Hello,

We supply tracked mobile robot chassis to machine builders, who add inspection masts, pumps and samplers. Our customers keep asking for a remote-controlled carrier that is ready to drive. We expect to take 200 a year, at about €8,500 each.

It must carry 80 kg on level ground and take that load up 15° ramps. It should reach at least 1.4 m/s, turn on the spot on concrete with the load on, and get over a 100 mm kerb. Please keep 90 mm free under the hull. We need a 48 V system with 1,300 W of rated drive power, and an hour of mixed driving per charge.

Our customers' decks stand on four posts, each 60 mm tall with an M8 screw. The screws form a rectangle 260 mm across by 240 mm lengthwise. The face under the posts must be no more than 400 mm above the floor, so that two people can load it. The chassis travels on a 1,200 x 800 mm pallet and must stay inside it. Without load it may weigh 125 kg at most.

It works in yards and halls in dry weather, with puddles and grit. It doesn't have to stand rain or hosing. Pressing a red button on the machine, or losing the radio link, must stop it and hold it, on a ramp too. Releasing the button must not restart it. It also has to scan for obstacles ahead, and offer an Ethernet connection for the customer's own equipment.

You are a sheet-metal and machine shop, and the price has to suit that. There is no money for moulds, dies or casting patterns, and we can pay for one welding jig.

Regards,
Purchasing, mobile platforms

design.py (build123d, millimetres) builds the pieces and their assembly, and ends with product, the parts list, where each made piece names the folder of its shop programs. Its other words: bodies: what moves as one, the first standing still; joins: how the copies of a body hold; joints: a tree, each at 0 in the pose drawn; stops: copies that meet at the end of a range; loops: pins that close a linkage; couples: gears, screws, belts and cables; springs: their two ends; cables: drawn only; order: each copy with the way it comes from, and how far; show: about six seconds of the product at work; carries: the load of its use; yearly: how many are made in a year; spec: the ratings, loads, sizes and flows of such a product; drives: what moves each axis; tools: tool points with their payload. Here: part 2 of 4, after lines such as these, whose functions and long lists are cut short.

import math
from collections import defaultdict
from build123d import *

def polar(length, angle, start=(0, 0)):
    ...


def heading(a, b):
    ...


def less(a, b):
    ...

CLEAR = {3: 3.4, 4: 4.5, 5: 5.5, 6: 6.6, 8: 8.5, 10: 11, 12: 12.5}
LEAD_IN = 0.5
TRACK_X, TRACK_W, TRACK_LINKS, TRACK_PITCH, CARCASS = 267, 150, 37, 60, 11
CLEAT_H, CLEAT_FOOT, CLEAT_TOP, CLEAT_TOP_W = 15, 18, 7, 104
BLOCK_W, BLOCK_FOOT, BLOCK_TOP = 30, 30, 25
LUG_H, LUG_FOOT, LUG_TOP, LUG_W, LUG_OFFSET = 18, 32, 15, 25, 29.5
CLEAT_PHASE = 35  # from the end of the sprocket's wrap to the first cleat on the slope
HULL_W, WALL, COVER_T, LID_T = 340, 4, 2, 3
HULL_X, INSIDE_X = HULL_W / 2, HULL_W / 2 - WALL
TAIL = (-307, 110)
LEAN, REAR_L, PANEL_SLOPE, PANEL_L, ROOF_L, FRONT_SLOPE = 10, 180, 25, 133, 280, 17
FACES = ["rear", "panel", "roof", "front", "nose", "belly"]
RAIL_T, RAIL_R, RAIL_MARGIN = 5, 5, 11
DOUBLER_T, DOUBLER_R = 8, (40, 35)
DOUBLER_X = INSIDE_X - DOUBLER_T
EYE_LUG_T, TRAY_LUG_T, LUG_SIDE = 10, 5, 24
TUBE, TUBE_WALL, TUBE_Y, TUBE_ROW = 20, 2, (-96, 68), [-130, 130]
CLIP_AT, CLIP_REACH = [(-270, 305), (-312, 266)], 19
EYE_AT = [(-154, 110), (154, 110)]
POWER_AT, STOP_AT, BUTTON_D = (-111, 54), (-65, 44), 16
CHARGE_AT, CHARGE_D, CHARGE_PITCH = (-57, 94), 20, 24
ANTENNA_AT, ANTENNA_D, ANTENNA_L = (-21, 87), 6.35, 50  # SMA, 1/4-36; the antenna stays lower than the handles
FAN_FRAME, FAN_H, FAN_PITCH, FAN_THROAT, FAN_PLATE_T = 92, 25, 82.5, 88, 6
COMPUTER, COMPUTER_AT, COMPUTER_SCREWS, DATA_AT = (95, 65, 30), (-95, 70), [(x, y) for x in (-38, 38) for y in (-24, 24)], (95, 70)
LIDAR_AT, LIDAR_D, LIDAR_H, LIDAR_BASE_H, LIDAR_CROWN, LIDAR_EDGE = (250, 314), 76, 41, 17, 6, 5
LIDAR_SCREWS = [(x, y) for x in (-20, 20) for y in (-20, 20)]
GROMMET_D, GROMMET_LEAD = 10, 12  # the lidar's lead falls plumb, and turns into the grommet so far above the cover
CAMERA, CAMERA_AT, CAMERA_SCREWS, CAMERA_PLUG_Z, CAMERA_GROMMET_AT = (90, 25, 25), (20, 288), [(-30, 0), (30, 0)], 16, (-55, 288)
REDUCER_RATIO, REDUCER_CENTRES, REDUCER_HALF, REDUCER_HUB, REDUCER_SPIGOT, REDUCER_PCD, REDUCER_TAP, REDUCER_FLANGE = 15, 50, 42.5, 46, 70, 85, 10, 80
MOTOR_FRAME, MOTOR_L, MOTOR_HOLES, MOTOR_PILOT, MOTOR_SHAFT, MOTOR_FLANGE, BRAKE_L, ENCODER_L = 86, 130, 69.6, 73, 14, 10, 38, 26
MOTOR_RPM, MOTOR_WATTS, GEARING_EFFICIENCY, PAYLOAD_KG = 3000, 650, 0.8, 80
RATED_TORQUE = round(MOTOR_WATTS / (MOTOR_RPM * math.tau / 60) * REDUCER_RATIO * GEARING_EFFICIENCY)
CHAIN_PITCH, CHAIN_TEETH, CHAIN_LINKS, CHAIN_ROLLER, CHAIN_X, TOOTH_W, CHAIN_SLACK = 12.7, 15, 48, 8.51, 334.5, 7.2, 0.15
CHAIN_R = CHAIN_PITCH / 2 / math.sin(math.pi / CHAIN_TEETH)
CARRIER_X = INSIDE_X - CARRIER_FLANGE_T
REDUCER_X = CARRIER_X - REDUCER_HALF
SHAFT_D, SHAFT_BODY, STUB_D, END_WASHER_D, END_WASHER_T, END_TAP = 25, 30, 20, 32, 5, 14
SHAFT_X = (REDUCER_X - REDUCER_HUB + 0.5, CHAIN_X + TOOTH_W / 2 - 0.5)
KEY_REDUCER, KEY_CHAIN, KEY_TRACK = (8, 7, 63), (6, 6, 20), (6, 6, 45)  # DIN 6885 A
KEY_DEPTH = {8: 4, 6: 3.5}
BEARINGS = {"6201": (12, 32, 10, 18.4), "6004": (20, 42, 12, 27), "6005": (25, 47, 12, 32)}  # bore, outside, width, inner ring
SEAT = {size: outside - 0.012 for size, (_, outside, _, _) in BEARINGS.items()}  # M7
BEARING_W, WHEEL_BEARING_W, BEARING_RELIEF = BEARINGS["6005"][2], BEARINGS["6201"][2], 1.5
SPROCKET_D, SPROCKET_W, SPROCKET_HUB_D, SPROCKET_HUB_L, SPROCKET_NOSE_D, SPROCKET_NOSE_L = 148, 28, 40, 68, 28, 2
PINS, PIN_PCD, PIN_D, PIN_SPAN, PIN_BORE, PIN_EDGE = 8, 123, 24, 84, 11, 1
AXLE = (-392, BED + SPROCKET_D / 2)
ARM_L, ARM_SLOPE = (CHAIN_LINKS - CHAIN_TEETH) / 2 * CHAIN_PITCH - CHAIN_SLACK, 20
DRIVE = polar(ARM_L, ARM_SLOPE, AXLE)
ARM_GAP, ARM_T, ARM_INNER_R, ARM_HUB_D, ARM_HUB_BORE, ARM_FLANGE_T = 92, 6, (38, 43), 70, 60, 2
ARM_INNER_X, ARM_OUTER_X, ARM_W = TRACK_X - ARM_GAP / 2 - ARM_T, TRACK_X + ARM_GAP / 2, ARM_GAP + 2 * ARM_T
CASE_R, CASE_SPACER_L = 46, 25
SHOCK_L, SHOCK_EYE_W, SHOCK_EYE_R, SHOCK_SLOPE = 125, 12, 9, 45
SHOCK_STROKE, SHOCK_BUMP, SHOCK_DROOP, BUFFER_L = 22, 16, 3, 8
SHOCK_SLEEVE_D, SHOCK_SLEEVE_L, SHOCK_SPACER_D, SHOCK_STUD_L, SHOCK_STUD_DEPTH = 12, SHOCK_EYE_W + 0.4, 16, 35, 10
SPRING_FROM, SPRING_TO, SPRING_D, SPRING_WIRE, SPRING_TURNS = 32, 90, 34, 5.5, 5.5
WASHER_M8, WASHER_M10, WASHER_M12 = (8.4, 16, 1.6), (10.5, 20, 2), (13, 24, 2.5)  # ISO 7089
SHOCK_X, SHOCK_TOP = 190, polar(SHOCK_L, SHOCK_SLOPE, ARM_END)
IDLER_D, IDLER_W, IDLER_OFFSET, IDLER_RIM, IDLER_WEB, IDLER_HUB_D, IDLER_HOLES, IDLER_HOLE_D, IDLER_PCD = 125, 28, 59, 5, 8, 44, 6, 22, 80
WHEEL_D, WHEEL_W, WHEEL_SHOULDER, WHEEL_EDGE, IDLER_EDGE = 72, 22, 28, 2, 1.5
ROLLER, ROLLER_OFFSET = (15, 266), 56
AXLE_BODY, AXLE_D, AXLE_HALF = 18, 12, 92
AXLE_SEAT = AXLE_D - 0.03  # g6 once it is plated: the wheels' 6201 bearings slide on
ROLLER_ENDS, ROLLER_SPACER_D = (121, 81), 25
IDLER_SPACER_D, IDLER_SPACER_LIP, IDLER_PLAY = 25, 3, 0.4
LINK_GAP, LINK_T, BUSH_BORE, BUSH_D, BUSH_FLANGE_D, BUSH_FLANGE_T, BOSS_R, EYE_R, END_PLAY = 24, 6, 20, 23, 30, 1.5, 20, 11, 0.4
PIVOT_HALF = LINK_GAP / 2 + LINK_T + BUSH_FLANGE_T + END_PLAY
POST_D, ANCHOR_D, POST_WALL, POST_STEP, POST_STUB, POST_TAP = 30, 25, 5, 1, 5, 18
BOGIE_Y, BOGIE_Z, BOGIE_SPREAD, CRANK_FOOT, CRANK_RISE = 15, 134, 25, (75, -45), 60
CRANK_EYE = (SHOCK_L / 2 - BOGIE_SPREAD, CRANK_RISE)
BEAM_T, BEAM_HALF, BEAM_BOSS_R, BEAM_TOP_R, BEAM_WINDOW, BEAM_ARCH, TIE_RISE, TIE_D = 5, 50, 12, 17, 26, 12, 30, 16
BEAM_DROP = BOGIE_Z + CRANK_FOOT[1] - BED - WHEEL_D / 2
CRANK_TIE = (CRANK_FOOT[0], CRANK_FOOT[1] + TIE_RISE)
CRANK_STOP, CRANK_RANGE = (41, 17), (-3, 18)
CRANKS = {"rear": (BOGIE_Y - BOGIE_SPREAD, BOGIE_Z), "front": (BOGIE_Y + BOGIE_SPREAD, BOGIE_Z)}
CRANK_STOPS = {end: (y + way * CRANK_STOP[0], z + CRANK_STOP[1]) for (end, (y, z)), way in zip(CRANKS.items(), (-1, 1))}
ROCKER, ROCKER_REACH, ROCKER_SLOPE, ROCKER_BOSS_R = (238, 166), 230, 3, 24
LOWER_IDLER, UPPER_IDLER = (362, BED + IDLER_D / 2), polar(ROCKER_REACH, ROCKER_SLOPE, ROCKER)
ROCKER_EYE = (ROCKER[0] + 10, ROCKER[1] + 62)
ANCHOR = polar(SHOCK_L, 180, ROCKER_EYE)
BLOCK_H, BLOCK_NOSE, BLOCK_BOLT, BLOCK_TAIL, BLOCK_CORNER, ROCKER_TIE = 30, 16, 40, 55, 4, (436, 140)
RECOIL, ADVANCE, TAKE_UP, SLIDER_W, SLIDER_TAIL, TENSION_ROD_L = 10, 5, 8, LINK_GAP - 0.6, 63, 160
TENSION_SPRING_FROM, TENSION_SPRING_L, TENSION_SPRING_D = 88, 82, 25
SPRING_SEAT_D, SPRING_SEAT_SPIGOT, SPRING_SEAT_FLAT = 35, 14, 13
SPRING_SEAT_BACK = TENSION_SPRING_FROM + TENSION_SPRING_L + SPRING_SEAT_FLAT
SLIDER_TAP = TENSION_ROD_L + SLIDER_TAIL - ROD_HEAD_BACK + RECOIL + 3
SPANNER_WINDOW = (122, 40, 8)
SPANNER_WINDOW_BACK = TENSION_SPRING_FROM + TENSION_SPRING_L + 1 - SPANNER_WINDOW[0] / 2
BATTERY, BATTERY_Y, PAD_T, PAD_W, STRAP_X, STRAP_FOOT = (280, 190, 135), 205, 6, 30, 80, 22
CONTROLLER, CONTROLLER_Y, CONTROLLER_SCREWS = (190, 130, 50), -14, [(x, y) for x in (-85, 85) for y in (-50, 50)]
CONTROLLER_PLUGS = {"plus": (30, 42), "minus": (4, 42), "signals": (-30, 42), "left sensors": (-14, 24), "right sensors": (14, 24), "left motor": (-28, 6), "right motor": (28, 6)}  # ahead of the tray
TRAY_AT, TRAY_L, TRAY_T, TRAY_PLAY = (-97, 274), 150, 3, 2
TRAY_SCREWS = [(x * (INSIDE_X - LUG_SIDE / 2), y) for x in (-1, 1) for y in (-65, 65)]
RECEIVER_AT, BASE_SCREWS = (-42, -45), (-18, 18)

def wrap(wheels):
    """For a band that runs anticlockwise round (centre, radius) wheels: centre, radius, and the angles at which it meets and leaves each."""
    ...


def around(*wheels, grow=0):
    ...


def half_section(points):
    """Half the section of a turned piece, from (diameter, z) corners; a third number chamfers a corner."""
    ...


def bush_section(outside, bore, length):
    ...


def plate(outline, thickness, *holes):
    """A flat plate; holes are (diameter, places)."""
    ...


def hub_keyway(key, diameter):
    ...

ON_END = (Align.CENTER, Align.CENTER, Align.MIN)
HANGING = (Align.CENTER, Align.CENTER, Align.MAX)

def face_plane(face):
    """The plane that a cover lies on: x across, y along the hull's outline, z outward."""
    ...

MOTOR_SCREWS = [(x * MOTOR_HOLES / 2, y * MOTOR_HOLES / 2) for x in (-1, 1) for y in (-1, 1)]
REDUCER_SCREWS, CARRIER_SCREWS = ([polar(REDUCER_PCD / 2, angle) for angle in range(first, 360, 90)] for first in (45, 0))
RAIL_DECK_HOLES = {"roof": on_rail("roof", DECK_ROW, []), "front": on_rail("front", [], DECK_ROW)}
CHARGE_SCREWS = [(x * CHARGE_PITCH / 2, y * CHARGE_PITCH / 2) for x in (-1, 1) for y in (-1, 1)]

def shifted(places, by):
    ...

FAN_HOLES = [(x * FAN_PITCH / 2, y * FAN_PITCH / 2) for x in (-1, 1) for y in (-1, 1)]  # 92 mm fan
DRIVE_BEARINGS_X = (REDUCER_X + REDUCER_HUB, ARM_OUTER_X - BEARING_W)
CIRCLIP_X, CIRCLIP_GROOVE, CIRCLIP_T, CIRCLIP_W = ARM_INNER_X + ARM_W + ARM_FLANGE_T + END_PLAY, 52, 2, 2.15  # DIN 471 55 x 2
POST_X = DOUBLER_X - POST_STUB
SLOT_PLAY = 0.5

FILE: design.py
def make_crank_plate():
    """A post of the hull stands in the curved slot, and stops the crank both ways."""
    outline = around(((0, 0), BOSS_R), (CRANK_FOOT, BOSS_R), (CRANK_TIE, BOSS_R - 4), (CRANK_EYE, EYE_R))
    radius, play = math.hypot(*CRANK_STOP), math.degrees(SLOT_PLAY / math.hypot(*CRANK_STOP))
    with BuildPart() as crank:
        add(plate(outline, LINK_T, (BUSH_D, [(0, 0), CRANK_FOOT]), (CLEAR[8], [CRANK_TIE, CRANK_EYE])))
        with BuildSketch():
            first, last = heading((0, 0), CRANK_STOP) - CRANK_RANGE[1] + play, heading((0, 0), CRANK_STOP) - CRANK_RANGE[0] - play
            SlotArc(Edge.make_three_point_arc(*[polar(radius, angle) for angle in (first, (first + last) / 2, last)]), ANCHOR_D + 2 * SLOT_PLAY)
        extrude(amount=LINK_T, mode=Mode.SUBTRACT)
    return crank.part


BEAM_WHEELS = [(-BEAM_HALF, -BEAM_DROP), (BEAM_HALF, -BEAM_DROP)]


def make_beam_plate():
    """The head of the crank's tie screw stands in the window, and stops the beam both ways."""
    outline = around(*[(at, BEAM_BOSS_R) for at in BEAM_WHEELS], ((0, TIE_RISE), BEAM_TOP_R))
    half = BEAM_HALF - BEAM_BOSS_R
    radius = (half ** 2 + BEAM_ARCH ** 2) / (2 * BEAM_ARCH)  # the arch clears the lugs where a stone lifts the track
    arch = (2 * radius, [(0, BEAM_ARCH - BEAM_DROP - BEAM_BOSS_R - radius)])
    return plate(outline, BEAM_T, (AXLE_D + 0.3, [(0, 0), *BEAM_WHEELS]), (BEAM_WINDOW, [(0, TIE_RISE)]), arch)


def make_beam_sleeve():
    with BuildPart() as sleeve:
        revolve(bush_section(BUSH_BORE - 0.06, AXLE_D + 0.2, 2 * PIVOT_HALF), Axis.Z)
    return sleeve.part


def make_wheel_spacer():
    with BuildPart() as spacer:
        revolve(bush_section(AXLE_BODY, AXLE_D + 0.2, PIVOT_HALF - WHEEL_W / 2), Axis.Z)
    return spacer.part


def make_tie():
    with BuildPart() as tie:
        revolve(bush_section(TIE_D, 8, LINK_GAP), Axis.Z)
    return tie.part


LOWER_WAY = heading(ROCKER, LOWER_IDLER)
LOWER_BOLT, SPRING_SEAT = polar(-BLOCK_BOLT, LOWER_WAY, LOWER_IDLER), polar(-SPRING_SEAT_BACK, ROCKER_SLOPE, UPPER_IDLER)


def make_rocker_plate():
    """The tensioner's spring lies in the window, through which a spanner reaches its nuts."""
    lower, upper, eye, bolt, tie, seat = (less(at, ROCKER) for at in (LOWER_IDLER, UPPER_IDLER, ROCKER_EYE, LOWER_BOLT, ROCKER_TIE, SPRING_SEAT))
    outline = around(((0, 0), ROCKER_BOSS_R), (lower, ROCKER_BOSS_R), (polar(ADVANCE + TAKE_UP, ROCKER_SLOPE, upper), ROCKER_BOSS_R), (eye, EYE_R))
    with BuildPart() as rocker:
        add(plate(outline, LINK_T, (BUSH_D, [(0, 0)]), (AXLE_BODY + 0.2, [lower]), (CLEAR[8], [eye, bolt, tie]), (SPRING_SEAT_SPIGOT + 0.3, [seat])))
        with BuildSketch():
            with Locations(polar((ADVANCE + TAKE_UP - RECOIL) / 2, ROCKER_SLOPE, upper)):
                SlotCenterToCenter(ADVANCE + TAKE_UP + RECOIL, AXLE_BODY + 0.4, rotation=ROCKER_SLOPE)
            with Locations(polar(-SPANNER_WINDOW_BACK, ROCKER_SLOPE, upper)):
                RectangleRounded(*SPANNER_WINDOW, rotation=ROCKER_SLOPE)
        extrude(amount=LINK_T, mode=Mode.SUBTRACT)
    return rocker.part


def axle_block(width, tail):
    """With the axle's seat, and the thread of its set screw."""
    with BuildPart() as block:
        with BuildSketch():
            with Locations(((BLOCK_NOSE - tail) / 2, 0)):
                RectangleRounded(BLOCK_NOSE + tail, BLOCK_H, BLOCK_CORNER)
        extrude(amount=width)
        Hole(AXLE_BODY / 2)
        with BuildSketch(Plane.YZ):
            with Locations((0, width / 2)):
                Circle(6 / 2)
        extrude(amount=BLOCK_NOSE, mode=Mode.SUBTRACT)
    return block.part


def make_axle_block():
    with BuildPart() as block:
        add(axle_block(LINK_GAP, BLOCK_TAIL))
        with Locations((-BLOCK_BOLT, 0)):
            Hole(CLEAR[8] / 2)
    return block.part


def make_slider():
    with BuildPart() as slider:
        add(axle_block(SLIDER_W, SLIDER_TAIL))
        with BuildSketch(Plane.YZ.offset(-SLIDER_TAIL)):
            with Locations((0, SLIDER_W / 2)):
                Circle(10 / 2)
        extrude(amount=SLIDER_TAP, mode=Mode.SUBTRACT)
    return slider.part


def make_spring_seat():
    """Swivels in the rocker's plates; the tensioner's rod slides through it. The spring bears on one flat, and the rod's head stops on the other."""
    length = LINK_GAP + 2 * LINK_T
    half = [(0, length / 2), (SPRING_SEAT_SPIGOT, length / 2, LEAD_IN), (SPRING_SEAT_SPIGOT, LINK_GAP / 2), (SPRING_SEAT_D, LINK_GAP / 2)]
    with BuildPart() as seat:
        revolve(half_section(half + [(p[0], -p[1], *p[2:]) for p in half[::-1]]), Axis.Z)
        Box(2 * SPRING_SEAT_FLAT, SPRING_SEAT_D + 2, length, mode=Mode.INTERSECT)
        Cylinder(CLEAR[10] / 2, SPRING_SEAT_D + 2, rotation=(0, 90, 0), mode=Mode.SUBTRACT)
    return seat.part


IDLER_SHOULDER, ROLLER_SHOULDER = IDLER_OFFSET - WHEEL_W / 2 - IDLER_SPACER_LIP, ROLLER_OFFSET - WHEEL_W / 2
IDLER_THREADS = [(way * (IDLER_OFFSET + WHEEL_W / 2 - 1), way * AXLE_HALF) for way in (-1, 1)]
ROLLER_THREADS = [(HULL_X - TRACK_X - 2, -ROLLER_ENDS[0]), (ROLLER_OFFSET + WHEEL_W / 2 - 1, ROLLER_ENDS[1])]


def make_axle(shoulder, inboard, outboard):
    """Shouldered for a pair of wheels, with M12 at both ends."""
    body = AXLE_BODY - 0.04
    with BuildPart() as axle:
        revolve(half_section([(0, -inboard), (AXLE_SEAT, -inboard, 1), (AXLE_SEAT, -shoulder), (body, -shoulder, 0.3), (body, shoulder, 0.3), (AXLE_SEAT, shoulder), (AXLE_SEAT, outboard, 1), (0, outboard)]), Axis.Z)
    return axle.part


def make_idler_axle():
    return make_axle(IDLER_SHOULDER, AXLE_HALF, AXLE_HALF)


def make_roller_axle():
    return make_axle(ROLLER_SHOULDER, *ROLLER_ENDS)


IDLER_SPACER_FROM = LINK_GAP / 2 + LINK_T + IDLER_PLAY
IDLER_SPACER_L, ROLLER_SPACER_L = IDLER_OFFSET - WHEEL_W / 2 - IDLER_SPACER_FROM, TRACK_X - ROLLER_OFFSET - WHEEL_W / 2 - HULL_X


def make_idler_spacer():
    """Its lip is clamped between the axle's shoulder and the wheel's bearing; its mouth leads the track's side thrust into the rocker's plate."""
    top, floor = IDLER_SPACER_L, IDLER_SPACER_L - IDLER_SPACER_LIP
    with BuildPart() as spacer:
        revolve(half_section([(AXLE_BODY + 0.25, 0), (IDLER_SPACER_D, 0, 0.3), (IDLER_SPACER_D, top - 1), (AXLE_BODY, top - 1), (AXLE_BODY, top), (AXLE_D + 0.2, top), (AXLE_D + 0.2, floor), (AXLE_BODY + 0.25, floor)]), Axis.Z)
    return spacer.part


def make_roller_spacer():
    with BuildPart() as spacer:
        revolve(half_section([(AXLE_D + 0.2, 0), (ROLLER_SPACER_D, 0), (ROLLER_SPACER_D, ROLLER_SPACER_L - 7), (AXLE_BODY, ROLLER_SPACER_L - 2), (AXLE_BODY, ROLLER_SPACER_L), (AXLE_D + 0.2, ROLLER_SPACER_L, 0.3)]), Axis.Z)
    return spacer.part


def wheel_section(rim):
    """A wheel with a seat for a 6201 bearing on each side; rim: its corners from the hub's face outward."""
    half = [(WHEEL_SHOULDER, WHEEL_W / 2 - WHEEL_BEARING_W), (SEAT["6201"], WHEEL_W / 2 - WHEEL_BEARING_W), (SEAT["6201"], WHEEL_W / 2, LEAD_IN), *rim]
    return half_section(half + [(p[0], -p[1], *p[2:]) for p in half[::-1]])


def make_road_wheel():
    with BuildPart() as wheel:
        revolve(wheel_section([(WHEEL_D, WHEEL_W / 2, WHEEL_EDGE)]), Axis.Z)
    return wheel.part


def make_idler_wheel():
    inside = IDLER_D - 2 * IDLER_RIM
    with BuildPart() as wheel:
        revolve(wheel_section([(IDLER_HUB_D, WHEEL_W / 2), (IDLER_HUB_D, IDLER_WEB / 2), (inside, IDLER_WEB / 2), (inside, IDLER_W / 2), (IDLER_D, IDLER_W / 2, IDLER_EDGE)]), Axis.Z)
        with PolarLocations(IDLER_PCD / 2, IDLER_HOLES):
            Hole(IDLER_HOLE_D / 2)
    return wheel.part


# ---------------------------------------------------------------- bought: track and chain

TRACK_WHEELS = [(AXLE, SPROCKET_D / 2), (LOWER_IDLER, IDLER_D / 2), (UPPER_IDLER, IDLER_D / 2), (ROLLER, WHEEL_D / 2)]
CORD = PINS * TRACK_PITCH / math.tau - SPROCKET_D / 2  # the cords lie so deep under the inner face


def stations(wheels, count, first, lift=0.0, stretch=1.0):
    """Evenly spaced places (point, outward angle) along a band, measured lift outside the wheels from where it meets the first."""
    arcs, runs = wrap(wheels), []
    for (c, r, a, b), (c2, r2, a2, _) in zip(arcs, arcs[1:] + arcs[:1]):
        runs += [(math.radians(b - a) * (r + lift) * stretch, c, r, a, b), (math.dist(polar(r, b, c), polar(r2, a2, c2)), c, r, b, b)]
    loop, places = sum(run[0] for run in runs), []
    for k in range(count):
        along = (first + k * loop / count) % loop
        for length, c, r, a, b in runs:
            if along <= length:
                angle = a + (b - a) * along / length
                places.append((polar(along * (a == b), angle + 90, polar(r, angle, c)), angle))
                break
            along -= length
    return places


TRACK_STATIONS = stations(TRACK_WHEELS, TRACK_LINKS, -CLEAT_PHASE, CORD)
AXLE_TURN = TRACK_STATIONS[2][1] + 180 / PINS  # the pins stand between the lugs
CHAIN_STRETCH = CHAIN_TEETH * CHAIN_PITCH / math.tau / CHAIN_R


def tooth(sections, offset=0):
    """A block on the track, through (height, length, width) sections."""
    with BuildPart() as block:
        for plane, size, centre, mode in ((Plane.XY, 1, 0, Mode.ADD), (Plane.XZ, 2, offset, Mode.INTERSECT)):
            with BuildSketch(plane):
                Polygon(*[(section[0], centre + side * section[size] / 2) for side in (-1, 1) for section in sections[::-side]], align=None)
            extrude(amount=TRACK_W, both=True, mode=mode)
    return block.part


def make_track():
    tip = CARCASS + CLEAT_H
    bar = tooth([(CARCASS - 2, CLEAT_FOOT, TRACK_W - 1), (CARCASS + 0.3, CLEAT_FOOT, TRACK_W - 1), (tip, CLEAT_TOP, CLEAT_TOP_W)])
    cleat = bar + tooth([(CARCASS - 3, BLOCK_FOOT, BLOCK_W + 2), (tip - 1, BLOCK_TOP, BLOCK_W), (tip, CLEAT_TOP, BLOCK_W)])
    lugs = [tooth([(-LUG_H, LUG_TOP, LUG_W - 2), (4, LUG_FOOT + 3, LUG_W)], side * LUG_OFFSET) for side in (-1, 1)]
    with BuildPart() as track:
        with BuildSketch():
            add(around(*TRACK_WHEELS, grow=CARCASS))
            add(around(*TRACK_WHEELS), mode=Mode.SUBTRACT)
        extrude(amount=TRACK_W / 2, both=True)
        with Locations(*[Location(at, angle) for at, angle in TRACK_STATIONS]):
            add([cleat, *lugs])
    return track.part


def make_chain():
    wheels = [((0, 0), CHAIN_R), ((ARM_L, 0), CHAIN_R)]
    first = (AXLE_TURN - ARM_SLOPE - 90) / 360 * CHAIN_TEETH * CHAIN_PITCH
    pins = [at for at, _ in stations(wheels, CHAIN_LINKS, first, stretch=CHAIN_STRETCH)]
    with BuildPart() as chain:
        with BuildSketch(Plane.XY.offset(3.9), Plane.XY.offset(-7.4)):
            add(around(*wheels, grow=4))
            add(around(*wheels, grow=-4.4), mode=Mode.SUBTRACT)
            with Locations(*pins):
                Circle(11.8 / 2)
        extrude(amount=3.5)
        with Locations(*pins):
            Cylinder(CHAIN_ROLLER / 2, 7.8)
    return chain.part


CHAIN_HUB_L = CHAIN_X + TOOTH_W / 2 - ARM_OUTER_X


def make_chain_sprocket():
    with BuildPart() as sprocket:
        with BuildSketch(Plane.XY.offset(CHAIN_HUB_L - TOOTH_W)):
            Circle(CHAIN_R + 2.4)
            with PolarLocations(CHAIN_R, CHAIN_TEETH):
                Circle(CHAIN_ROLLER / 2 + 0.1, mode=Mode.SUBTRACT)
                Polygon((-1.5, -4), (4, -6.2), (4, 6.2), (-1.5, 4), align=None, mode=Mode.SUBTRACT)
        extrude(amount=TOOTH_W)
        Cylinder(16, CHAIN_HUB_L, align=ON_END)
        Hole((STUB_D + 0.02) / 2)
        extrude(hub_keyway(KEY_CHAIN, STUB_D), CHAIN_HUB_L, dir=(0, 0, 1), mode=Mode.SUBTRACT)
    return sprocket.part


# ---------------------------------------------------------------- bought: reducer and motor, about the worm's axis, with z along it toward the motor and the wheel at -y

def make_reducer_case():
    with BuildPart() as case:
        with BuildSketch(Plane.YZ):
            with Locations((12 - REDUCER_CENTRES, 0)):
                RectangleRounded(144, 120, 14)
        extrude(amount=35, both=True)
        with Locations(Location((0, -REDUCER_CENTRES, 0), (0, 90, 0))):
            Cylinder(50, 2 * REDUCER_HALF)
            Cylinder(REDUCER_SPIGOT / 2, 2 * REDUCER_HALF + 5)
        Cylinder(30, REDUCER_FLANGE, align=ON_END)
        with BuildSketch(Plane.XY.offset(REDUCER_FLANGE)):
            RectangleRounded(MOTOR_FRAME - 2, MOTOR_FRAME - 2, 4)
        extrude(amount=-12)
        with Locations(Location((0, -REDUCER_CENTRES, 0), (0, 90, 0))):
            Cylinder(40, 40, mode=Mode.SUBTRACT)
            Cylinder(19.05, 2 * REDUCER_HUB, mode=Mode.SUBTRACT)
        with Locations((0, 0, -50)):
            Cylinder(13.05, 50 + REDUCER_FLANGE, align=ON_END, mode=Mode.SUBTRACT)
            Cylinder(16.05, 10.4, align=ON_END, mode=Mode.SUBTRACT)
        with Locations((0, 0, REDUCER_FLANGE)):
            Cylinder(MOTOR_PILOT / 2 + 0.03, 2.5, align=HANGING, mode=Mode.SUBTRACT)
            with GridLocations(MOTOR_HOLES, MOTOR_HOLES, 2, 2):
                Cylinder(6 / 2, 12, align=HANGING, mode=Mode.SUBTRACT)
        with Locations(*[Location((side * (REDUCER_HALF - REDUCER_TAP / 2), y - REDUCER_CENTRES, z), (0, 90, 0)) for side in (-1, 1) for y, z in REDUCER_SCREWS]):
            Cylinder(8 / 2, REDUCER_TAP, mode=Mode.SUBTRACT)
    return case.part


def make_reducer_wheel():
    with BuildPart() as wheel:
        Cylinder(19, 2 * REDUCER_HUB)
        Cylinder(REDUCER_CENTRES - 13.5, 24)
        Hole((SHAFT_D + 0.02) / 2)
        extrude(hub_keyway(KEY_REDUCER, SHAFT_D), REDUCER_HUB, both=True, mode=Mode.SUBTRACT)
    return wheel.part


MOTOR_KEY = (5, 2)  # width, and height above the shaft


def make_reducer_worm():
    with BuildPart() as worm:
        with Locations((0, 0, -49.8)):
            Cylinder(13, 49.8 + REDUCER_FLANGE - 4, align=ON_END)
            Cylinder(16, 10, align=ON_END)  # thrust bearing
        with Locations((0, 0, REDUCER_FLANGE)):
            Cylinder(MOTOR_SHAFT / 2 + 0.01, 34, align=HANGING, mode=Mode.SUBTRACT)
            Box(MOTOR_KEY[0], MOTOR_SHAFT / 2 + MOTOR_KEY[1] + 0.3, 34, align=(Align.CENTER, Align.MIN, Align.MAX), mode=Mode.SUBTRACT)
    return worm.part


def make_motor_stator():
    with BuildPart() as stator:
        with BuildSketch():
            RectangleRounded(MOTOR_FRAME, MOTOR_FRAME, 4)
        extrude(amount=MOTOR_FLANGE)
        with BuildSketch():
            Rectangle(MOTOR_FRAME, MOTOR_FRAME)
            Rectangle(MOTOR_FRAME, MOTOR_FRAME, rotation=45, mode=Mode.INTERSECT)
        extrude(amount=MOTOR_L)
        Cylinder(MOTOR_PILOT / 2, 2, align=HANGING)
        with GridLocations(MOTOR_HOLES, MOTOR_HOLES, 2, 2):
            Hole(CLEAR[6] / 2)
        with Locations((0, 0, 15)):
            Cylinder(23, MOTOR_L - 30, align=ON_END, mode=Mode.SUBTRACT)
        Hole(MOTOR_SHAFT / 2 + 0.05)
    return stator.part


def make_motor_rotor():
    with BuildPart() as rotor:
        with Locations((0, 0, -32)):
            Cylinder(MOTOR_SHAFT / 2, 32 + MOTOR_L + BRAKE_L + 12, align=ON_END)
            Box(MOTOR_KEY[0], MOTOR_SHAFT / 2 + MOTOR_KEY[1], 25, align=(Align.CENTER, Align.MIN, Align.MIN))
        with Locations((0, 0, 15.2)):
            Cylinder(22.4, MOTOR_L - 30.4, align=ON_END)
        with Locations((0, 0, MOTOR_L + 12)):
            Cylinder(30, 6, align=ON_END)  # brake disc
    return rotor.part


RELEASE_R, RELEASE_SLOPE = 60, 20


def make_motor_brake():
    with BuildPart() as brake:
        revolve(half_section([(MOTOR_SHAFT + 1, 0), (82, 0), (82, BRAKE_L, 2), (MOTOR_SHAFT + 1, BRAKE_L), (MOTOR_SHAFT + 1, 18.3), (62, 18.3), (62, 11.7), (MOTOR_SHAFT + 1, 11.7)]), Axis.Z)
        with Locations((38, 0, BRAKE_L - 10)):  # hand release: it latches, so that the chassis can be towed without power
            Box(RELEASE_R - 38, 10, 4, align=(Align.MIN, Align.CENTER, Align.CENTER))
    return brake.part


def make_motor_encoder():
    with BuildPart() as encoder:
        revolve(half_section([(MOTOR_SHAFT + 1, 0), (52, 0), (52, ENCODER_L, 3), (0, ENCODER_L), (0, 14), (MOTOR_SHAFT + 1, 14)]), Axis.Z)
    return encoder.part


# ---------------------------------------------------------------- bought: coil-over, along z from its lower eye, the eyes along x

PISTON_T, SPRING_GUIDE = 6, 3
BUFFER_AT = SPRING_TO - SPRING_GUIDE - BUFFER_L
DAMPER_END = BUFFER_AT - SHOCK_BUMP
PISTON_AT = DAMPER_END - 4 - SHOCK_DROOP - PISTON_T


def shock_eye(z, root):
    """Flat-sided, on a shank that reaches to the root."""
    with BuildPart() as eye:
        with BuildSketch(Plane.YZ):
            with Locations((0, (z + root) / 2)):
                Rectangle(15, abs(root - z))
            with Locations((0, z)):
                Circle(SHOCK_EYE_R)
                Circle(SHOCK_SLEEVE_D / 2 + 0.04, mode=Mode.SUBTRACT)
        extrude(amount=SHOCK_EYE_W / 2, both=True)
    return eye.part


def make_shock_sleeve():
    """Clamped by the bolt; the eye turns on it."""
    return make_ring(8.1, SHOCK_SLEEVE_D, SHOCK_SLEEVE_L)


def make_shock_buffer():
    return make_ring(8, 20, BUFFER_L)


def make_shock_body():
    with BuildPart() as body:
        revolve(half_section([(0, 14), (14, 14), (20, 17), (20, DAMPER_END), (8.1, DAMPER_END), (8.1, DAMPER_END - 4), (14.1, DAMPER_END - 4), (14.1, PISTON_AT - SHOCK_STROKE), (0, PISTON_AT - SHOCK_STROKE)]), Axis.Z)
        with BuildSketch(Plane.XY.offset(SPRING_FROM)):  # preload ring
            Circle(SPRING_D / 2 + 1)
            Circle(9, mode=Mode.SUBTRACT)
            with PolarLocations(SPRING_D / 2 + 1.5, 12):
                Circle(2, mode=Mode.SUBTRACT)
        extrude(amount=-4)
        add(shock_eye(0, 18))
    return body.part


def make_shock_rod():
    with BuildPart() as rod:
        revolve(half_section([(0, PISTON_AT), (14, PISTON_AT), (14, PISTON_AT + PISTON_T), (8, PISTON_AT + PISTON_T), (8, SPRING_TO - SPRING_GUIDE), (22, SPRING_TO - SPRING_GUIDE), (22, SPRING_TO), (SPRING_D, SPRING_TO),
                              (SPRING_D, SPRING_TO + 2), (20, SPRING_TO + 5), (0, SPRING_TO + 5)]), Axis.Z)
        add(shock_eye(SHOCK_L, SPRING_TO + 5))
    return rod.part


def make_spring(outside, wire, turns, length):
    with BuildPart() as spring:
        with BuildLine():
            coil = Helix(length / turns, length, (outside - wire) / 2)
        with BuildSketch(Plane(coil @ 0, z_dir=coil % 0)):
            Circle(wire / 2)
        sweep(is_frenet=True)
        Box(2 * outside, 2 * outside, length, align=ON_END, mode=Mode.INTERSECT)  # ground ends
    return spring.part


def make_shock_spring(wire):
    return make_spring(SPRING_D, wire, SPRING_TURNS, SPRING_TO - SPRING_FROM)


def make_tension_spring():
    return make_spring(TENSION_SPRING_D - 0.5, 5, 9.5, TENSION_SPRING_L)


# ---------------------------------------------------------------- bought: electrics; the panel's face is z = 0

def make_voltmeter():
    with BuildPart() as meter:
        Box(48, 29, 2.5, align=ON_END)
        chamfer(meter.edges().group_by(Axis.Z)[-1], 1.2)
        Box(45, 26, 18, align=HANGING)
        with BuildSketch(Plane.XZ):  # catches
            Polygon((-22.5, -7), (22.5, -7), (23.2, -COVER_T - 0.1), (-23.2, -COVER_T - 0.1), align=None)
        extrude(amount=4, both=True)
        with Locations((0, 0, 2.5)):
            Box(39, 20, 2.5, align=HANGING, mode=Mode.SUBTRACT)
    return meter.part


def make_voltmeter_window():
    with BuildPart() as window:
        Box(39, 20, 1.2, align=ON_END)
    return window.part


def make_power_button():
    with BuildPart() as button:
        revolve(half_section([(0, -30), (14, -30), (14, -20), (BUTTON_D, -20), (BUTTON_D, 0), (18.5, 0), (18.5, 2, 1), (13, 2), (13, 1), (11.5, 1), (11.5, 2), (0, 2)]), Axis.Z)
    return button.part


STOP_STROKE, STOP_COLLAR = 3, 12


def make_stop_body():
    with BuildPart() as body:
        revolve(half_section([(0, -30), (15, -30), (15, -12), (BUTTON_D, -12), (BUTTON_D, 0), (19, 0), (19, STOP_COLLAR, 1), (10.2, STOP_COLLAR), (10.2, 5), (13.2, 5), (13.2, -STOP_STROKE), (0, -STOP_STROKE)]), Axis.Z)
    return body.part


def make_stop_button():
    with BuildPart() as button:
        revolve(half_section([(0, 0), (13, 0), (13, 5), (10, 5), (10, 17), (24, 17, 1), (24, 28), (0, 28)]), Axis.Z)
        fillet(button.edges().filter_by(GeomType.CIRCLE).sort_by(Axis.Z)[-1], 2.5)
    return button.part


def make_ring_nut(thread, flats):
    with BuildPart() as nut:
        with BuildSketch():
            RegularPolygon(flats / 2, 6, major_radius=False)
            Circle(thread / 2, mode=Mode.SUBTRACT)
        extrude(amount=3)
    return nut.part


def make_charge_socket():
    with BuildPart() as socket:
        with BuildSketch():
            RectangleRounded(CHARGE_PITCH + 8, CHARGE_PITCH + 8, 4)
        extrude(amount=2.5)
        Cylinder(CHARGE_D / 2, 12, align=ON_END)
        Cylinder(CHARGE_D / 2, 16, align=HANGING)
        with Locations(*CHARGE_SCREWS):
            Hole(CLEAR[3] / 2)
    return socket.part


def make_charge_cap():
    with BuildPart() as cap:
        revolve(half_section([(0, 12), (CHARGE_D, 12), (CHARGE_D, 5), (25, 5), (25, 17, 1.5), (6, 17), (6, 20, 0.5), (0, 20)]), Axis.Z)
        with Locations(Location((0, 0, 18.5), 35)):  # tether
            Box(20, 3, 1.5, align=(Align.MIN, Align.CENTER, Align.CENTER))
    return cap.part


def make_antenna_socket():
    with BuildPart() as socket:
        with BuildSketch(Plane.XY.offset(-COVER_T)):
            RegularPolygon(4.5, 6, major_radius=False)
        extrude(amount=-3)
        revolve(half_section([(0, -14), (4, -14), (4, -COVER_T), (ANTENNA_D, -COVER_T), (ANTENNA_D, 10), (4.6, 10), (4.6, 8), (0, 8)]), Axis.Z)
    return socket.part


def make_antenna():
    """Screwed down onto the socket's end."""
    with BuildPart() as antenna:
        revolve(half_section([(0, 10), (ANTENNA_D, 10), (ANTENNA_D, 4), (10, 4), (10, ANTENNA_L, 2), (0, ANTENNA_L)]), Axis.Z)
    return antenna.part


def make_eye_bolt():
    """DIN 580 M8."""
    with BuildPart() as bolt:
        revolve(half_section([(0, -13), (8, -13, 0.6), (8, 0), (20, 0), (20, 2.5), (13, 7), (0, 7)]), Axis.Z)
        with Locations((0, 0, 18.2)):
            Torus(14, 4, rotation=(0, 90, 0))
    return bolt.part


def make_lidar():
    """A round base, and a domed head above a seam."""
    head, shoulder = (LIDAR_D - 1) / 2, LIDAR_H - LIDAR_CROWN
    with BuildPart() as lidar:
        with BuildSketch(Plane.XZ) as section:
            with BuildLine():
                Polyline((0, LIDAR_H), (0, 0), (LIDAR_D / 2, 0), (LIDAR_D / 2, LIDAR_BASE_H), (head - 2.5, LIDAR_BASE_H), (head - 2.5, LIDAR_BASE_H + 1), (head, LIDAR_BASE_H + 1), (head, shoulder))
                TangentArc((0, LIDAR_H), (head, shoulder), tangent=(1, 0))
            make_face()
            fillet(section.vertices().sort_by_distance((head, shoulder, 0))[0], LIDAR_EDGE)
        revolve(axis=Axis.Z)
        with Locations((0, LIDAR_D / 2, 25)):  # window
            Box(40, 18, 10, mode=Mode.SUBTRACT)
        with Locations(*LIDAR_SCREWS):
            Cylinder(3 / 2, 6, align=ON_END, mode=Mode.SUBTRACT)
    return lidar.part


def make_depth_camera():
    """Looks along y."""
    with BuildPart() as camera:
        Box(*CAMERA, align=ON_END)
        fillet(camera.edges().filter_by(Axis.Z), 4)
        with Locations(*[(x, CAMERA[1] / 2, CAMERA[2] / 2) for x in (-25, 25)]):  # lenses
            Cylinder(5, 2, rotation=(90, 0, 0), mode=Mode.SUBTRACT)
        with Locations(*CAMERA_SCREWS):
            Cylinder(3 / 2, 6, align=ON_END, mode=Mode.SUBTRACT)
    return camera.part


def make_computer():
    with BuildPart() as computer:
        Box(*COMPUTER, align=HANGING)
        fillet(computer.edges().filter_by(Axis.Z), 4)
        with Locations(*COMPUTER_SCREWS):
            Cylinder(4 / 2, 10, align=HANGING, mode=Mode.SUBTRACT)
    return computer.part


def make_data_socket():
    with BuildPart() as socket:
        revolve(half_section([(0, -20), (13, -20), (13, -12), (BUTTON_D, -12), (BUTTON_D, 0), (20, 0), (20, 4, 0.5), (16, 4), (16, 14, 1), (0, 14)]), Axis.Z)
    return socket.part


def make_grommet():
    with BuildPart() as grommet:
        revolve(half_section([(5, -COVER_T - 2), (14, -COVER_T - 2), (14, -COVER_T), (GROMMET_D, -COVER_T), (GROMMET_D, 0), (14, 0), (14, 2), (5, 2)]), Axis.Z)
    return grommet.part


def make_fan():
    with BuildPart() as fan:
        with BuildSketch():
            RectangleRounded(FAN_FRAME, FAN_FRAME, 5)
            Circle(FAN_THROAT / 2, mode=Mode.SUBTRACT)
            with Locations(*FAN_HOLES):
                Circle(CLEAR[4] / 2, mode=Mode.SUBTRACT)
        extrude(amount=-FAN_H)
        with Locations((0, 0, -FAN_H)):
            Cylinder(17, FAN_H - 2, align=ON_END)
            with PolarLocations(FAN_THROAT / 4 + 0.5, 4):
                Box(FAN_THROAT / 2, 5, 2, align=ON_END)
        with Locations((0, 0, -FAN_H / 2)):
            with PolarLocations(28, 7):
                Box(26, 20, 1.2, rotation=(35, 0, 0))
    return fan.part


def make_battery():
    with BuildPart() as battery:
        Box(*BATTERY, align=ON_END)
        fillet(battery.edges().filter_by(Axis.Z), 8)
        with Locations((0, -BATTERY[1] / 2, BATTERY[2] - 25)):  # keyed socket
            Box(60, 16, 18)
        with BuildSketch(Plane.XZ):  # webbing handle
            with BuildLine():
                ThreePointArc((-60, BATTERY[2] - 1), (0, BATTERY[2] + 14), (60, BATTERY[2] - 1))
                ThreePointArc((-52, BATTERY[2] - 1), (0, BATTERY[2] + 12), (52, BATTERY[2] - 1))
                for side in (-1, 1):
                    Line((side * 52, BATTERY[2] - 1), (side * 60, BATTERY[2] - 1))
            make_face()
        extrude(amount=25 / 2, both=True)
    return battery.part


def make_controller():
    with BuildPart() as controller:
        Box(*CONTROLLER[:2], 8, align=ON_END)
        Box(CONTROLLER[0] - 40, CONTROLLER[1], CONTROLLER[2] - 8, align=ON_END)
        with Locations(*CONTROLLER_PLUGS.values()):  # terminals and keyed sockets
            Box(18, 14, CONTROLLER[2], align=ON_END)
        with Locations(*[(side * x, 0) for side in (-1, 1) for x in (50, 58, 66, 74)]):
            Box(2, CONTROLLER[1], CONTROLLER[2], align=ON_END)
        with Locations(*CONTROLLER_SCREWS):
            Hole(5 / 2)
    return controller.part


TERMINAL_Z = 12

def make_block(size, terminal):
    """A part that is screwed to the tray from below, with a terminal at each end."""
    with BuildPart() as block:
        Box(*size, align=ON_END)
        fillet(block.edges().filter_by(Axis.Z), 5)
        with Locations((0, 0, TERMINAL_Z)):
            Box(14, size[1] + 2 * terminal, 10)
        with Locations(*[(0, y) for y in BASE_SCREWS]):
            Cylinder(4 / 2, 8, align=ON_END, mode=Mode.SUBTRACT)
    return block.part


def make_contactor():
    return make_block((44, 52, 42), 9)


def make_fuse():
    return make_block((26, 60, 24), 5)


def make_small_fuse():
    return make_block((20, 60, 20), 5)


def make_bypass_diode():
    return make_block((22, 50, 20), 10)


def make_receiver():
    with BuildPart() as receiver:
        Box(28, 45, 16, align=ON_END)
        chamfer(receiver.edges().group_by(Axis.Z)[-1], 2)
    return receiver.part


def make_cable_clip():
    with BuildPart() as clip:
        Box(14, 14, CLIP_REACH + 7, align=ON_END)
        Cylinder(5 / 2, 13, align=ON_END, mode=Mode.SUBTRACT)
        with Locations((0, 0, CLIP_REACH)):
            Cylinder(4.5, 14, rotation=(0, 90, 0), mode=Mode.SUBTRACT)
    return clip.part


# ---------------------------------------------------------------- bought: standard parts

HEADS = {"ISO4762": {5: (8.5, 5, 4), 6: (10, 6, 5), 8: (13, 8, 6), 12: (18, 12, 10)},  # across, high, key
         "ISO7380": {3: (5.7, 1.65, 2), 4: (7.6, 2.2, 2.5), 5: (9.5, 2.75, 3), 8: (14, 4.4, 5)},
         "ISO10642": {5: (11.2, 3.1, 3), 6: (13.44, 3.72, 4)},
         "ISO4026": {6: (6, 0, 3)},
         "ISO4017": {8: (13, 5.3, 0), 10: (16, 6.4, 0)}}
NUTS = {"ISO4032 M3": (3, 5.5, 2.4, 0), "ISO4035 M10": (10, 16, 5, 0), "ISO4035 M12": (12, 18, 6, 0),  # thread, flats, height, collar
        "DIN929 M5": (5, 10, 4, 0), "DIN929 M8": (8, 14, 6.5, 0), "ISO7040 M5": (5, 8, 4.7, 1.5), "ISO7040 M8": (8, 13, 6.8, 2.4), "ISO7040 M12": (12, 18, 10.8, 3.6)}


def hexagon(flats, height):
    corner = flats / math.cos(math.radians(30))
    with BuildPart() as head:
        revolve(half_section([(0, 0), (flats, 0), (corner + 1, 0.08 * flats), (corner + 1, height - 0.08 * flats), (flats, height), (0, height)]), Axis.Z)
        with BuildSketch():
            RegularPolygon(corner / 2 + 0.001, 6)
        extrude(amount=height, mode=Mode.INTERSECT)
    return head.part


def make_screw(standard, size, length):
    across, high, key = HEADS[standard][size]
    top = high if standard in ("ISO4762", "ISO7380") else 0
    head = {"ISO4762": [(size, 0), (across, 0), (across, high, size / 10), (0, high)],
            "ISO7380": [(size, 0), (across, 0), (across, high), (0, high)],
            "ISO10642": [(size, -high), (across, 0), (0, 0)]}.get(standard, [(size, 0), (0, 0)])
    with BuildPart() as screw:
        revolve(half_section([(0, -length), (size, -length, min(0.12 * size, 0.6)), *head]), Axis.Z)
        if standard == "ISO7380":
            fillet(screw.edges().filter_by(GeomType.CIRCLE).sort_by(Axis.Z)[-1], 0.85 * high)
        if key:
            with BuildSketch(Plane.XY.offset(top)):
                RegularPolygon(key / 2, 6, major_radius=False)
            extrude(amount=-0.55 * (high or 4), mode=Mode.SUBTRACT)
        else:
            add(hexagon(across, high))
    return screw.part


def make_nut(standard):
    size, flats, height, collar = NUTS[standard]
    with BuildPart() as nut:
        add(hexagon(flats, height))
        if collar:
            with Locations((0, 0, height)):
                Cone(0.47 * flats, 0.4 * flats, collar, align=ON_END)
        Hole(size / 2)
    return nut.part


def make_ring(bore, outside, length):
    with BuildPart() as ring:
        Cylinder(outside / 2, length, align=ON_END)
        Hole(bore / 2)
    return ring.part


def make_inner_ring(bearing):
    bore, _, width, ring = BEARINGS[bearing]
    return make_ring(bore, ring, width)


def make_outer_ring(bearing):
    """With its seals, which lie 0.3 below the faces."""
    _, outside, width, ring = BEARINGS[bearing]
    seal = outside - 0.3 * (outside - ring) - 1
    with BuildPart() as outer:
        revolve(half_section([(ring + 0.1, 0.3), (seal, 0.3), (seal, 0), (outside, 0), (outside, width), (seal, width), (seal, width - 0.3), (ring + 0.1, width - 0.3)]), Axis.Z)
    return outer.part


def make_flanged_bush(bore, outside, length, flange, flange_t):
    with BuildPart() as bush:
        revolve(half_section([(bore, -length), (outside, -length, 0.4), (outside, 0), (flange, 0), (flange, flange_t), (bore, flange_t)]), Axis.Z)
    return bush.part


def make_key(key):
    with BuildPart() as part:
        with BuildSketch(Plane((0, 0, 0), (0, 0, 1), (1, 0, 0))):
            SlotOverall(key[2], key[0])
        extrude(amount=key[1])
    return part.part


def make_circlip():
    with BuildPart() as clip:
        with BuildSketch():
            with Locations((1, 0)):
                Circle(CIRCLIP_GROOVE / 2 + 4.5)
            Circle(CIRCLIP_GROOVE / 2, mode=Mode.SUBTRACT)
            with Locations((-CIRCLIP_GROOVE / 2, 0)):
                Rectangle(12, 5, mode=Mode.SUBTRACT)
        extrude(amount=CIRCLIP_T)
    return clip.part


def make_pin(diameter, start, end, chamfers):
    """A stud or a dowel, between two heights."""
    corners = [(diameter, z, chamfer) if chamfer else (diameter, z) for z, chamfer in zip((start, end), chamfers)]
    with BuildPart() as pin:
        revolve(half_section([(0, start), *corners, (0, end)]), Axis.Z)
    return pin.part


def make_case_spacer():
    with BuildPart() as spacer:
        with BuildSketch():
            RegularPolygon(4, 6, major_radius=False)
        extrude(amount=CASE_SPACER_L)
        Cylinder(5 / 2, ARM_T, align=HANGING)
        with Locations((0, 0, CASE_SPACER_L)):
            Cylinder(5 / 2, 12, align=HANGING, mode=Mode.SUBTRACT)
    return spacer.part


# ---------------------------------------------------------------- where each copy sits, how it moves, and the order of assembly

PLACES, BODIES = defaultdict(list), defaultdict(list, hull=[])
JOINS, JOINTS, STOPS, LOOPS, COUPLES, SPRINGS, DRIVES, ORDER = ([] for _ in range(8))
POSTS = {}
SIDES = {-1: "left", 1: "right"}
X_AXIS, UP, DOWN, AHEAD, ASTERN = (1, 0, 0), (0, 0, 1), (0, 0, -1), (0, 1, 0), (0, -1, 0)


def fit(piece, place, body="hull"):
    PLACES[piece].append(place)
    BODIES[body].append(f"{piece}-{len(PLACES[piece])}")
    return BODIES[body][-1]


def put(steps, way, travel, *copies):
    steps.append({"put": list(copies), "from": list(way), "travel": travel})
    return copies[0]


def feed(steps, path, *copies):
    steps.append({"put": list(copies), "path": [list(move) for move in path]})
    return copies[0]


def aside(steps, name, first):
    """Opens a group that is built on the bench."""
    steps.append({"group": name, "steps": [{"put": [first]}]})
    return steps[-1]["steps"]


def z_of(place, sign=1):
    return tuple(sign * Plane(place).z_dir)


def stack(steps, piece, places, body="hull", travel=70):
    """Screws, nuts and rings come along their own axis."""
    copies = [fit(piece, place, body) for place in places]
    put(steps, z_of(places[0]), travel, *copies)
    return copies


def facing(way, x, at, turn=0):
    """A place at x whose z points along +x or -x."""
    return Location(Plane((x, *at), (0, *polar(1, turn)), (way, 0, 0)))


def outward(side, x, at, turn=0):
    return facing(side, side * x, at, turn)


def inward(side, x, at, turn=0):
    return facing(-side, side * x, at, turn)


def across(side, x, thickness, at=(0, 0), turn=0):
    """The place of a plate that lies from x to x + thickness on that side."""
    return facing(1, min(side * x, side * (x + thickness)), at, turn)


def spread(place, points, z=0, flip=False):
    return [place * Location((x, y, z), (180 * flip, 0, 0)) for x, y in points]


def hinge(name, on, side, at, **more):
    JOINTS.append({"name": name, "type": "hinge", "on": on, "moves": name, "at": [side * TRACK_X, *at], "axis": X_AXIS, **more})


def bearing(steps, size, place, inner_body, outer_body):
    rings = fit(f"Inner ring {size}", place, inner_body), fit(f"Outer ring {size}", place, outer_body)
    put(steps, z_of(place), 150, *rings)
    return rings


def wheel(steps, piece, name, on, side, x, at):
    """A wheel with two bearings and the shim between them, pressed together on the bench."""
    copy = fit(piece, outward(side, x, at), name)
    bench = aside(steps, name, copy)
    JOINS.append([bearing(bench, "6201", inward(side, x - 1, at), on, name)[1], copy, "press"])
    stack(bench, "Bearing shim", [outward(side, x - 1, at)], on)
    JOINS.append([bearing(bench, "6201", outward(side, x + 1, at), on, name)[1], copy, "press"])
    hinge(name, on, side, at)
    return copy


def axle_end(steps, piece, name, on, side, at, way, offset, *nuts):
    """A wheel on the inboard (-1) or outboard (1) end of a shouldered axle, and the nuts that clamp it."""
    name += " outer" if way > 0 else " inner"
    copy = wheel(steps, piece, name, on, side, TRACK_X + way * offset, at)
    put(steps, (side * way, 0, 0), 90, "@" + name)
    for k, nut in enumerate(nuts):
        stack(steps, nut, [facing(side * way, side * (TRACK_X + way * (offset + WHEEL_W / 2 + k * NUTS["ISO4035 M12"][2])), at)], on)
    return copy


def idler(steps, name, on, side, at, way):
    stack(steps, "Idler spacer", [facing(side * way, side * (TRACK_X + way * IDLER_SPACER_FROM), at)], on, 90)
    return axle_end(steps, "Idler wheel", f"{SIDES[side]} {name} idler", on, side, at, way, IDLER_OFFSET, "Thin nut M12", "Lock nut M12")


def swing(pivot, eye, fixed):
    """How far a link turns about its pivot until its coil-over meets the buffer, and until it is fully out."""
    a, b = math.dist(pivot, eye), math.dist(pivot, fixed)
    opening = lambda length: math.degrees(math.acos((a * a + b * b - length * length) / (2 * a * b)))
    way = math.copysign(1, math.sin(math.radians(heading(pivot, eye) - heading(pivot, fixed))))
    return [way * (opening(SHOCK_L + change) - opening(SHOCK_L)) for change in (-SHOCK_BUMP, SHOCK_DROOP)]


def coil_over(steps, name, kind, x, foot, head, way_in, squeeze=0):
    """foot and head: place, body, and whether that eye lies between the plates of a link. squeeze: how far its links drive it into the buffer."""
    (foot_at, foot_body, _), (head_at, head_body, _) = foot, head
    axis = (0, *polar(1, heading(foot_at, head_at)))
    place = Location(Plane((x, *foot_at), X_AXIS, axis))
    damper, rod = fit(f"{kind} body", place, f"{name} damper"), fit(f"{kind} rod", place, f"{name} rod")
    spring = fit(f"{kind} spring", place * Pos(0, 0, SPRING_FROM), f"{name} damper")
    buffer = fit(f"{kind} buffer", place * Pos(0, 0, BUFFER_AT), f"{name} rod")
    JOINTS.append({"name": f"{name} damper", "type": "hinge", "on": foot_body, "moves": f"{name} damper", "at": [x, *foot_at], "axis": X_AXIS})
    JOINTS.append({"name": f"{name} rod", "type": "slide", "on": f"{name} damper", "moves": f"{name} rod", "at": [x, *foot_at], "axis": axis, "range": [-SHOCK_BUMP - squeeze, SHOCK_DROOP]})
    LOOPS.append({"between": [f"{name} rod", head_body], "at": [x, *head_at], "axis": X_AXIS})
    SPRINGS.append({"copy": spring, "from": [f"{name} damper", tuple((place * Pos(0, 0, SPRING_FROM)).position)], "to": [f"{name} rod", tuple((place * Pos(0, 0, SPRING_TO)).position)]})
    bench = aside(steps, f"{name} coil-over", damper)
    bench[0]["put"] += [rod, spring, buffer]
    for at, body, in_link in (foot, head):
        if in_link:
            for way in (-1, 1):
                stack(bench, "Shock spacer", [facing(way, x, at)], body, 20)
        else:
            bench[0]["put"].append(fit("Shock sleeve", facing(1, x - SHOCK_SLEEVE_L / 2, at), body))
    feed(steps, way_in, f"@{name} coil-over")
    return damper, rod, buffer


def sprung(joint, on, side, pivot, eye, fixed, shock):
    ends, (damper, rod, buffer) = swing(pivot, eye, fixed), shock
    hinge(joint, on, side, pivot, range=sorted(ends))
    STOPS.extend({"joint": joint, "at": end, "between": [damper, stop]} for end, stop in zip(ends, (buffer, rod)))


def cross_bolt(steps, side, at, body):
    """An M8 bolt and lock nut through a pair of link plates."""
    half = LINK_GAP / 2 + LINK_T
    return stack(steps, "Screw M8x50", [outward(side, TRACK_X + half, at)], body) + stack(steps, "Lock nut M8", [inward(side, TRACK_X - half, at)], body, 20)


def link_plate(steps, piece, place, body, side, way, pivots):
    """A plate with its flanged bushes pressed in from the outside of the pair."""
    copy = fit(piece, place, body)
    bench = aside(steps, copy + " bushed", copy)
    for bush in stack(bench, "Link bush", [facing(side * way, side * (TRACK_X + way * (LINK_GAP / 2 + LINK_T)), at) for at in pivots], body):
        JOINS.append([bush, copy, "press"])
    return copy


TRAY = Pos(0, *TRAY_AT)
EYE_LUGS = {}


def build_wall(side):
    """A side plate with its doublers, lugs and posts, MAG-welded in a jig."""
    wall = fit("Side plate", across(side, INSIDE_X, WALL))
    bench = aside(ORDER, f"{SIDES[side]} wall", wall)
    doublers = [fit(piece, across(side, DOUBLER_X, DOUBLER_T)) for piece in ("Bogie doubler", "Rocker doubler")]
    lugs = [fit("Tray lug", place) for place in spread(TRAY, [at for at in TRAY_SCREWS if at[0] * side > 0], -TRAY_LUG_T)]
    EYE_LUGS[side] = fit("Eye lug", Location(face_plane("rear")) * Pos(*EYE_AT[side > 0], -EYE_LUG_T))
    lugs += [EYE_LUGS[side], fit("Eye lug", inward(side, INSIDE_X, SHOCK_TOP, LEAN))]
    put(bench, (-side, 0, 0), 40, *doublers, *lugs)
    JOINS.extend([part, wall, "weld"] for part in doublers + lugs)
    for doubler, pivots, anchors in zip(doublers, (CRANKS.values(), [ROCKER]), (CRANK_STOPS.values(), [ANCHOR])):
        for piece, places in (("Pivot post", pivots), ("Anchor post", anchors)):
            for at in places:
                POSTS[side, at] = stack(bench, piece, [outward(side, POST_X, at)])[0]
                JOINS.extend([POSTS[side, at], plate, "weld"] for plate in (wall, doubler))
    return wall, doublers[0]


def build_frame():
    walls, doublers = zip(*[build_wall(side) for side in SIDES])
    ORDER.append({"put": ["@left wall"]})
    rails = [fit(piece, Location(face_plane(face))) for piece, face in zip(("Tail rail", "Crease rail", "Roof rail", "Brow rail", "Nose rail", "Tail rail"), FACES)]
    tubes = [fit("Floor tube", Pos(0, y, TAIL[1] + TUBE / 2)) for y in TUBE_Y]
    put(ORDER, X_AXIS, 60, *rails, *tubes)
    for tube, y in zip(tubes, TUBE_Y):
        JOINS.extend([nut, tube, "weld"] for nut in stack(ORDER, "Weld nut", [Pos(x, y, TAIL[1] + TUBE) for x in TUBE_ROW]))
    for face, holes in RAIL_DECK_HOLES.items():
        nuts = stack(ORDER, "Deck nut", [Location(face_plane(face)) * hole * Location((0, 0, -RAIL_T), (180, 0, 0)) for hole in holes], travel=30)
        JOINS.extend([nut, rails[FACES.index(face)], "weld"] for nut in nuts)
    put(ORDER, X_AXIS, 60, "@right wall")
    JOINS.extend([member, plate, "weld"] for members, plates in ((rails, walls), (tubes, doublers)) for member in members for plate in plates)  # MAG fillet welds on the inside


def build_roller(side):
    name = f"{SIDES[side]} roller"
    bench = aside(ORDER, name, fit("Roller axle", outward(side, TRACK_X, ROLLER)))
    roller = axle_end(bench, "Road wheel", name, "hull", side, ROLLER, -1, ROLLER_OFFSET)
    put(bench, (-side, 0, 0), 60, fit("Roller spacer", outward(side, HULL_X, ROLLER)))
    put(ORDER, (side, 0, 0), 200, "@" + name)
    stack(ORDER, "Washer M12", [inward(side, INSIDE_X, ROLLER)], travel=30)
    stack(ORDER, "Lock nut M12", [inward(side, INSIDE_X - WASHER_M12[2], ROLLER)], travel=30)
    return roller


def end_fixing(place, body, shaft):
    stack(ORDER, "End washer", [place], body, 30)
    JOINS.append([stack(ORDER, "Sunk screw M6x16", [place * Pos(0, 0, END_WASHER_T)], body, 30)[0], shaft, "glue"])


def key_place(side, key, diameter, x, at, turn):
    return outward(side, x, at, turn) * Pos(diameter / 2 - KEY_DEPTH[key[0]], 0, 0)


def build_drive(side):
    drive, rotor, turn = f"{SIDES[side]} drive", f"{SIDES[side]} rotor", AXLE_TURN + 180
    feed(ORDER, [(-side * 180, 0, 0), (0, 0, -200)], fit("Carrier", outward(side, CARRIER_X, DRIVE)))
    stack(ORDER, "Screw M8x20", [outward(side, HULL_X, at) for at in shifted(CARRIER_SCREWS, DRIVE)])
    rings = [bearing(ORDER, "6005", inward(side, DRIVE_BEARINGS_X[0] + BEARING_W, DRIVE), drive, "hull")]
    shaft = stack(ORDER, "Drive shaft", [outward(side, SHAFT_X[0], DRIVE, turn)], drive, 300)[0]
    rings.append(bearing(ORDER, "6005", outward(side, DRIVE_BEARINGS_X[1], DRIVE), drive, "hull"))
    JOINS.extend([inner, shaft, "press"] for inner, _ in rings)
    put(ORDER, (0, *polar(1, turn)), 20, fit("Key 8x7x63", key_place(side, KEY_REDUCER, SHAFT_D, REDUCER_X, DRIVE, turn), drive))
    place = Location(Plane((side * REDUCER_X, DRIVE[0], DRIVE[1] + REDUCER_CENTRES), (-1, 0, 0), AHEAD))
    worm, worm_wheel = fit("Reducer worm", place, rotor), fit("Reducer wheel", outward(side, REDUCER_X, DRIVE, turn), drive)
    bench = aside(ORDER, drive, fit("Reducer case", place))
    bench[0]["put"] += [worm, worm_wheel]
    place *= Pos(0, 0, REDUCER_FLANGE)
    motor = fit("Motor stator", place), fit("Motor rotor", place, rotor)
    put(bench, AHEAD, 60, *motor, fit("Motor brake", place * Location((0, 0, MOTOR_L), 90 - side * (90 - RELEASE_SLOPE))), fit("Motor encoder", place * Pos(0, 0, MOTOR_L + BRAKE_L)))
    stack(bench, "Screw M6x20", spread(place, MOTOR_SCREWS, MOTOR_FLANGE), travel=220)
    feed(ORDER, [(-side * 95, 0, 0), (0, 0, 63), (0, 250, 0), (0, 0, 12), (0, 95, 0), (0, 0, 250)], "@" + drive)
    stack(ORDER, "Bolt M8x30", [outward(side, HULL_X, at) for at in shifted(REDUCER_SCREWS, DRIVE)])  # a spanner reaches them behind the arm
    end_fixing(inward(side, REDUCER_X - REDUCER_HUB, DRIVE), drive, shaft)
    hinge(drive, "hull", side, DRIVE)
    JOINTS.append({"name": rotor, "type": "hinge", "on": "hull", "moves": rotor, "at": tuple(place.position), "axis": AHEAD})
    COUPLES.append({"follows": rotor, "drive": drive, "ratio": REDUCER_RATIO, "between": [worm, worm_wheel], "unit": True})
    DRIVES.append({"joint": drive, "by": list(motor), "rated": RATED_TORQUE, "peak": 2 * RATED_TORQUE, "speed": MOTOR_RPM * 6 / REDUCER_RATIO, "brake": True})
    return shaft
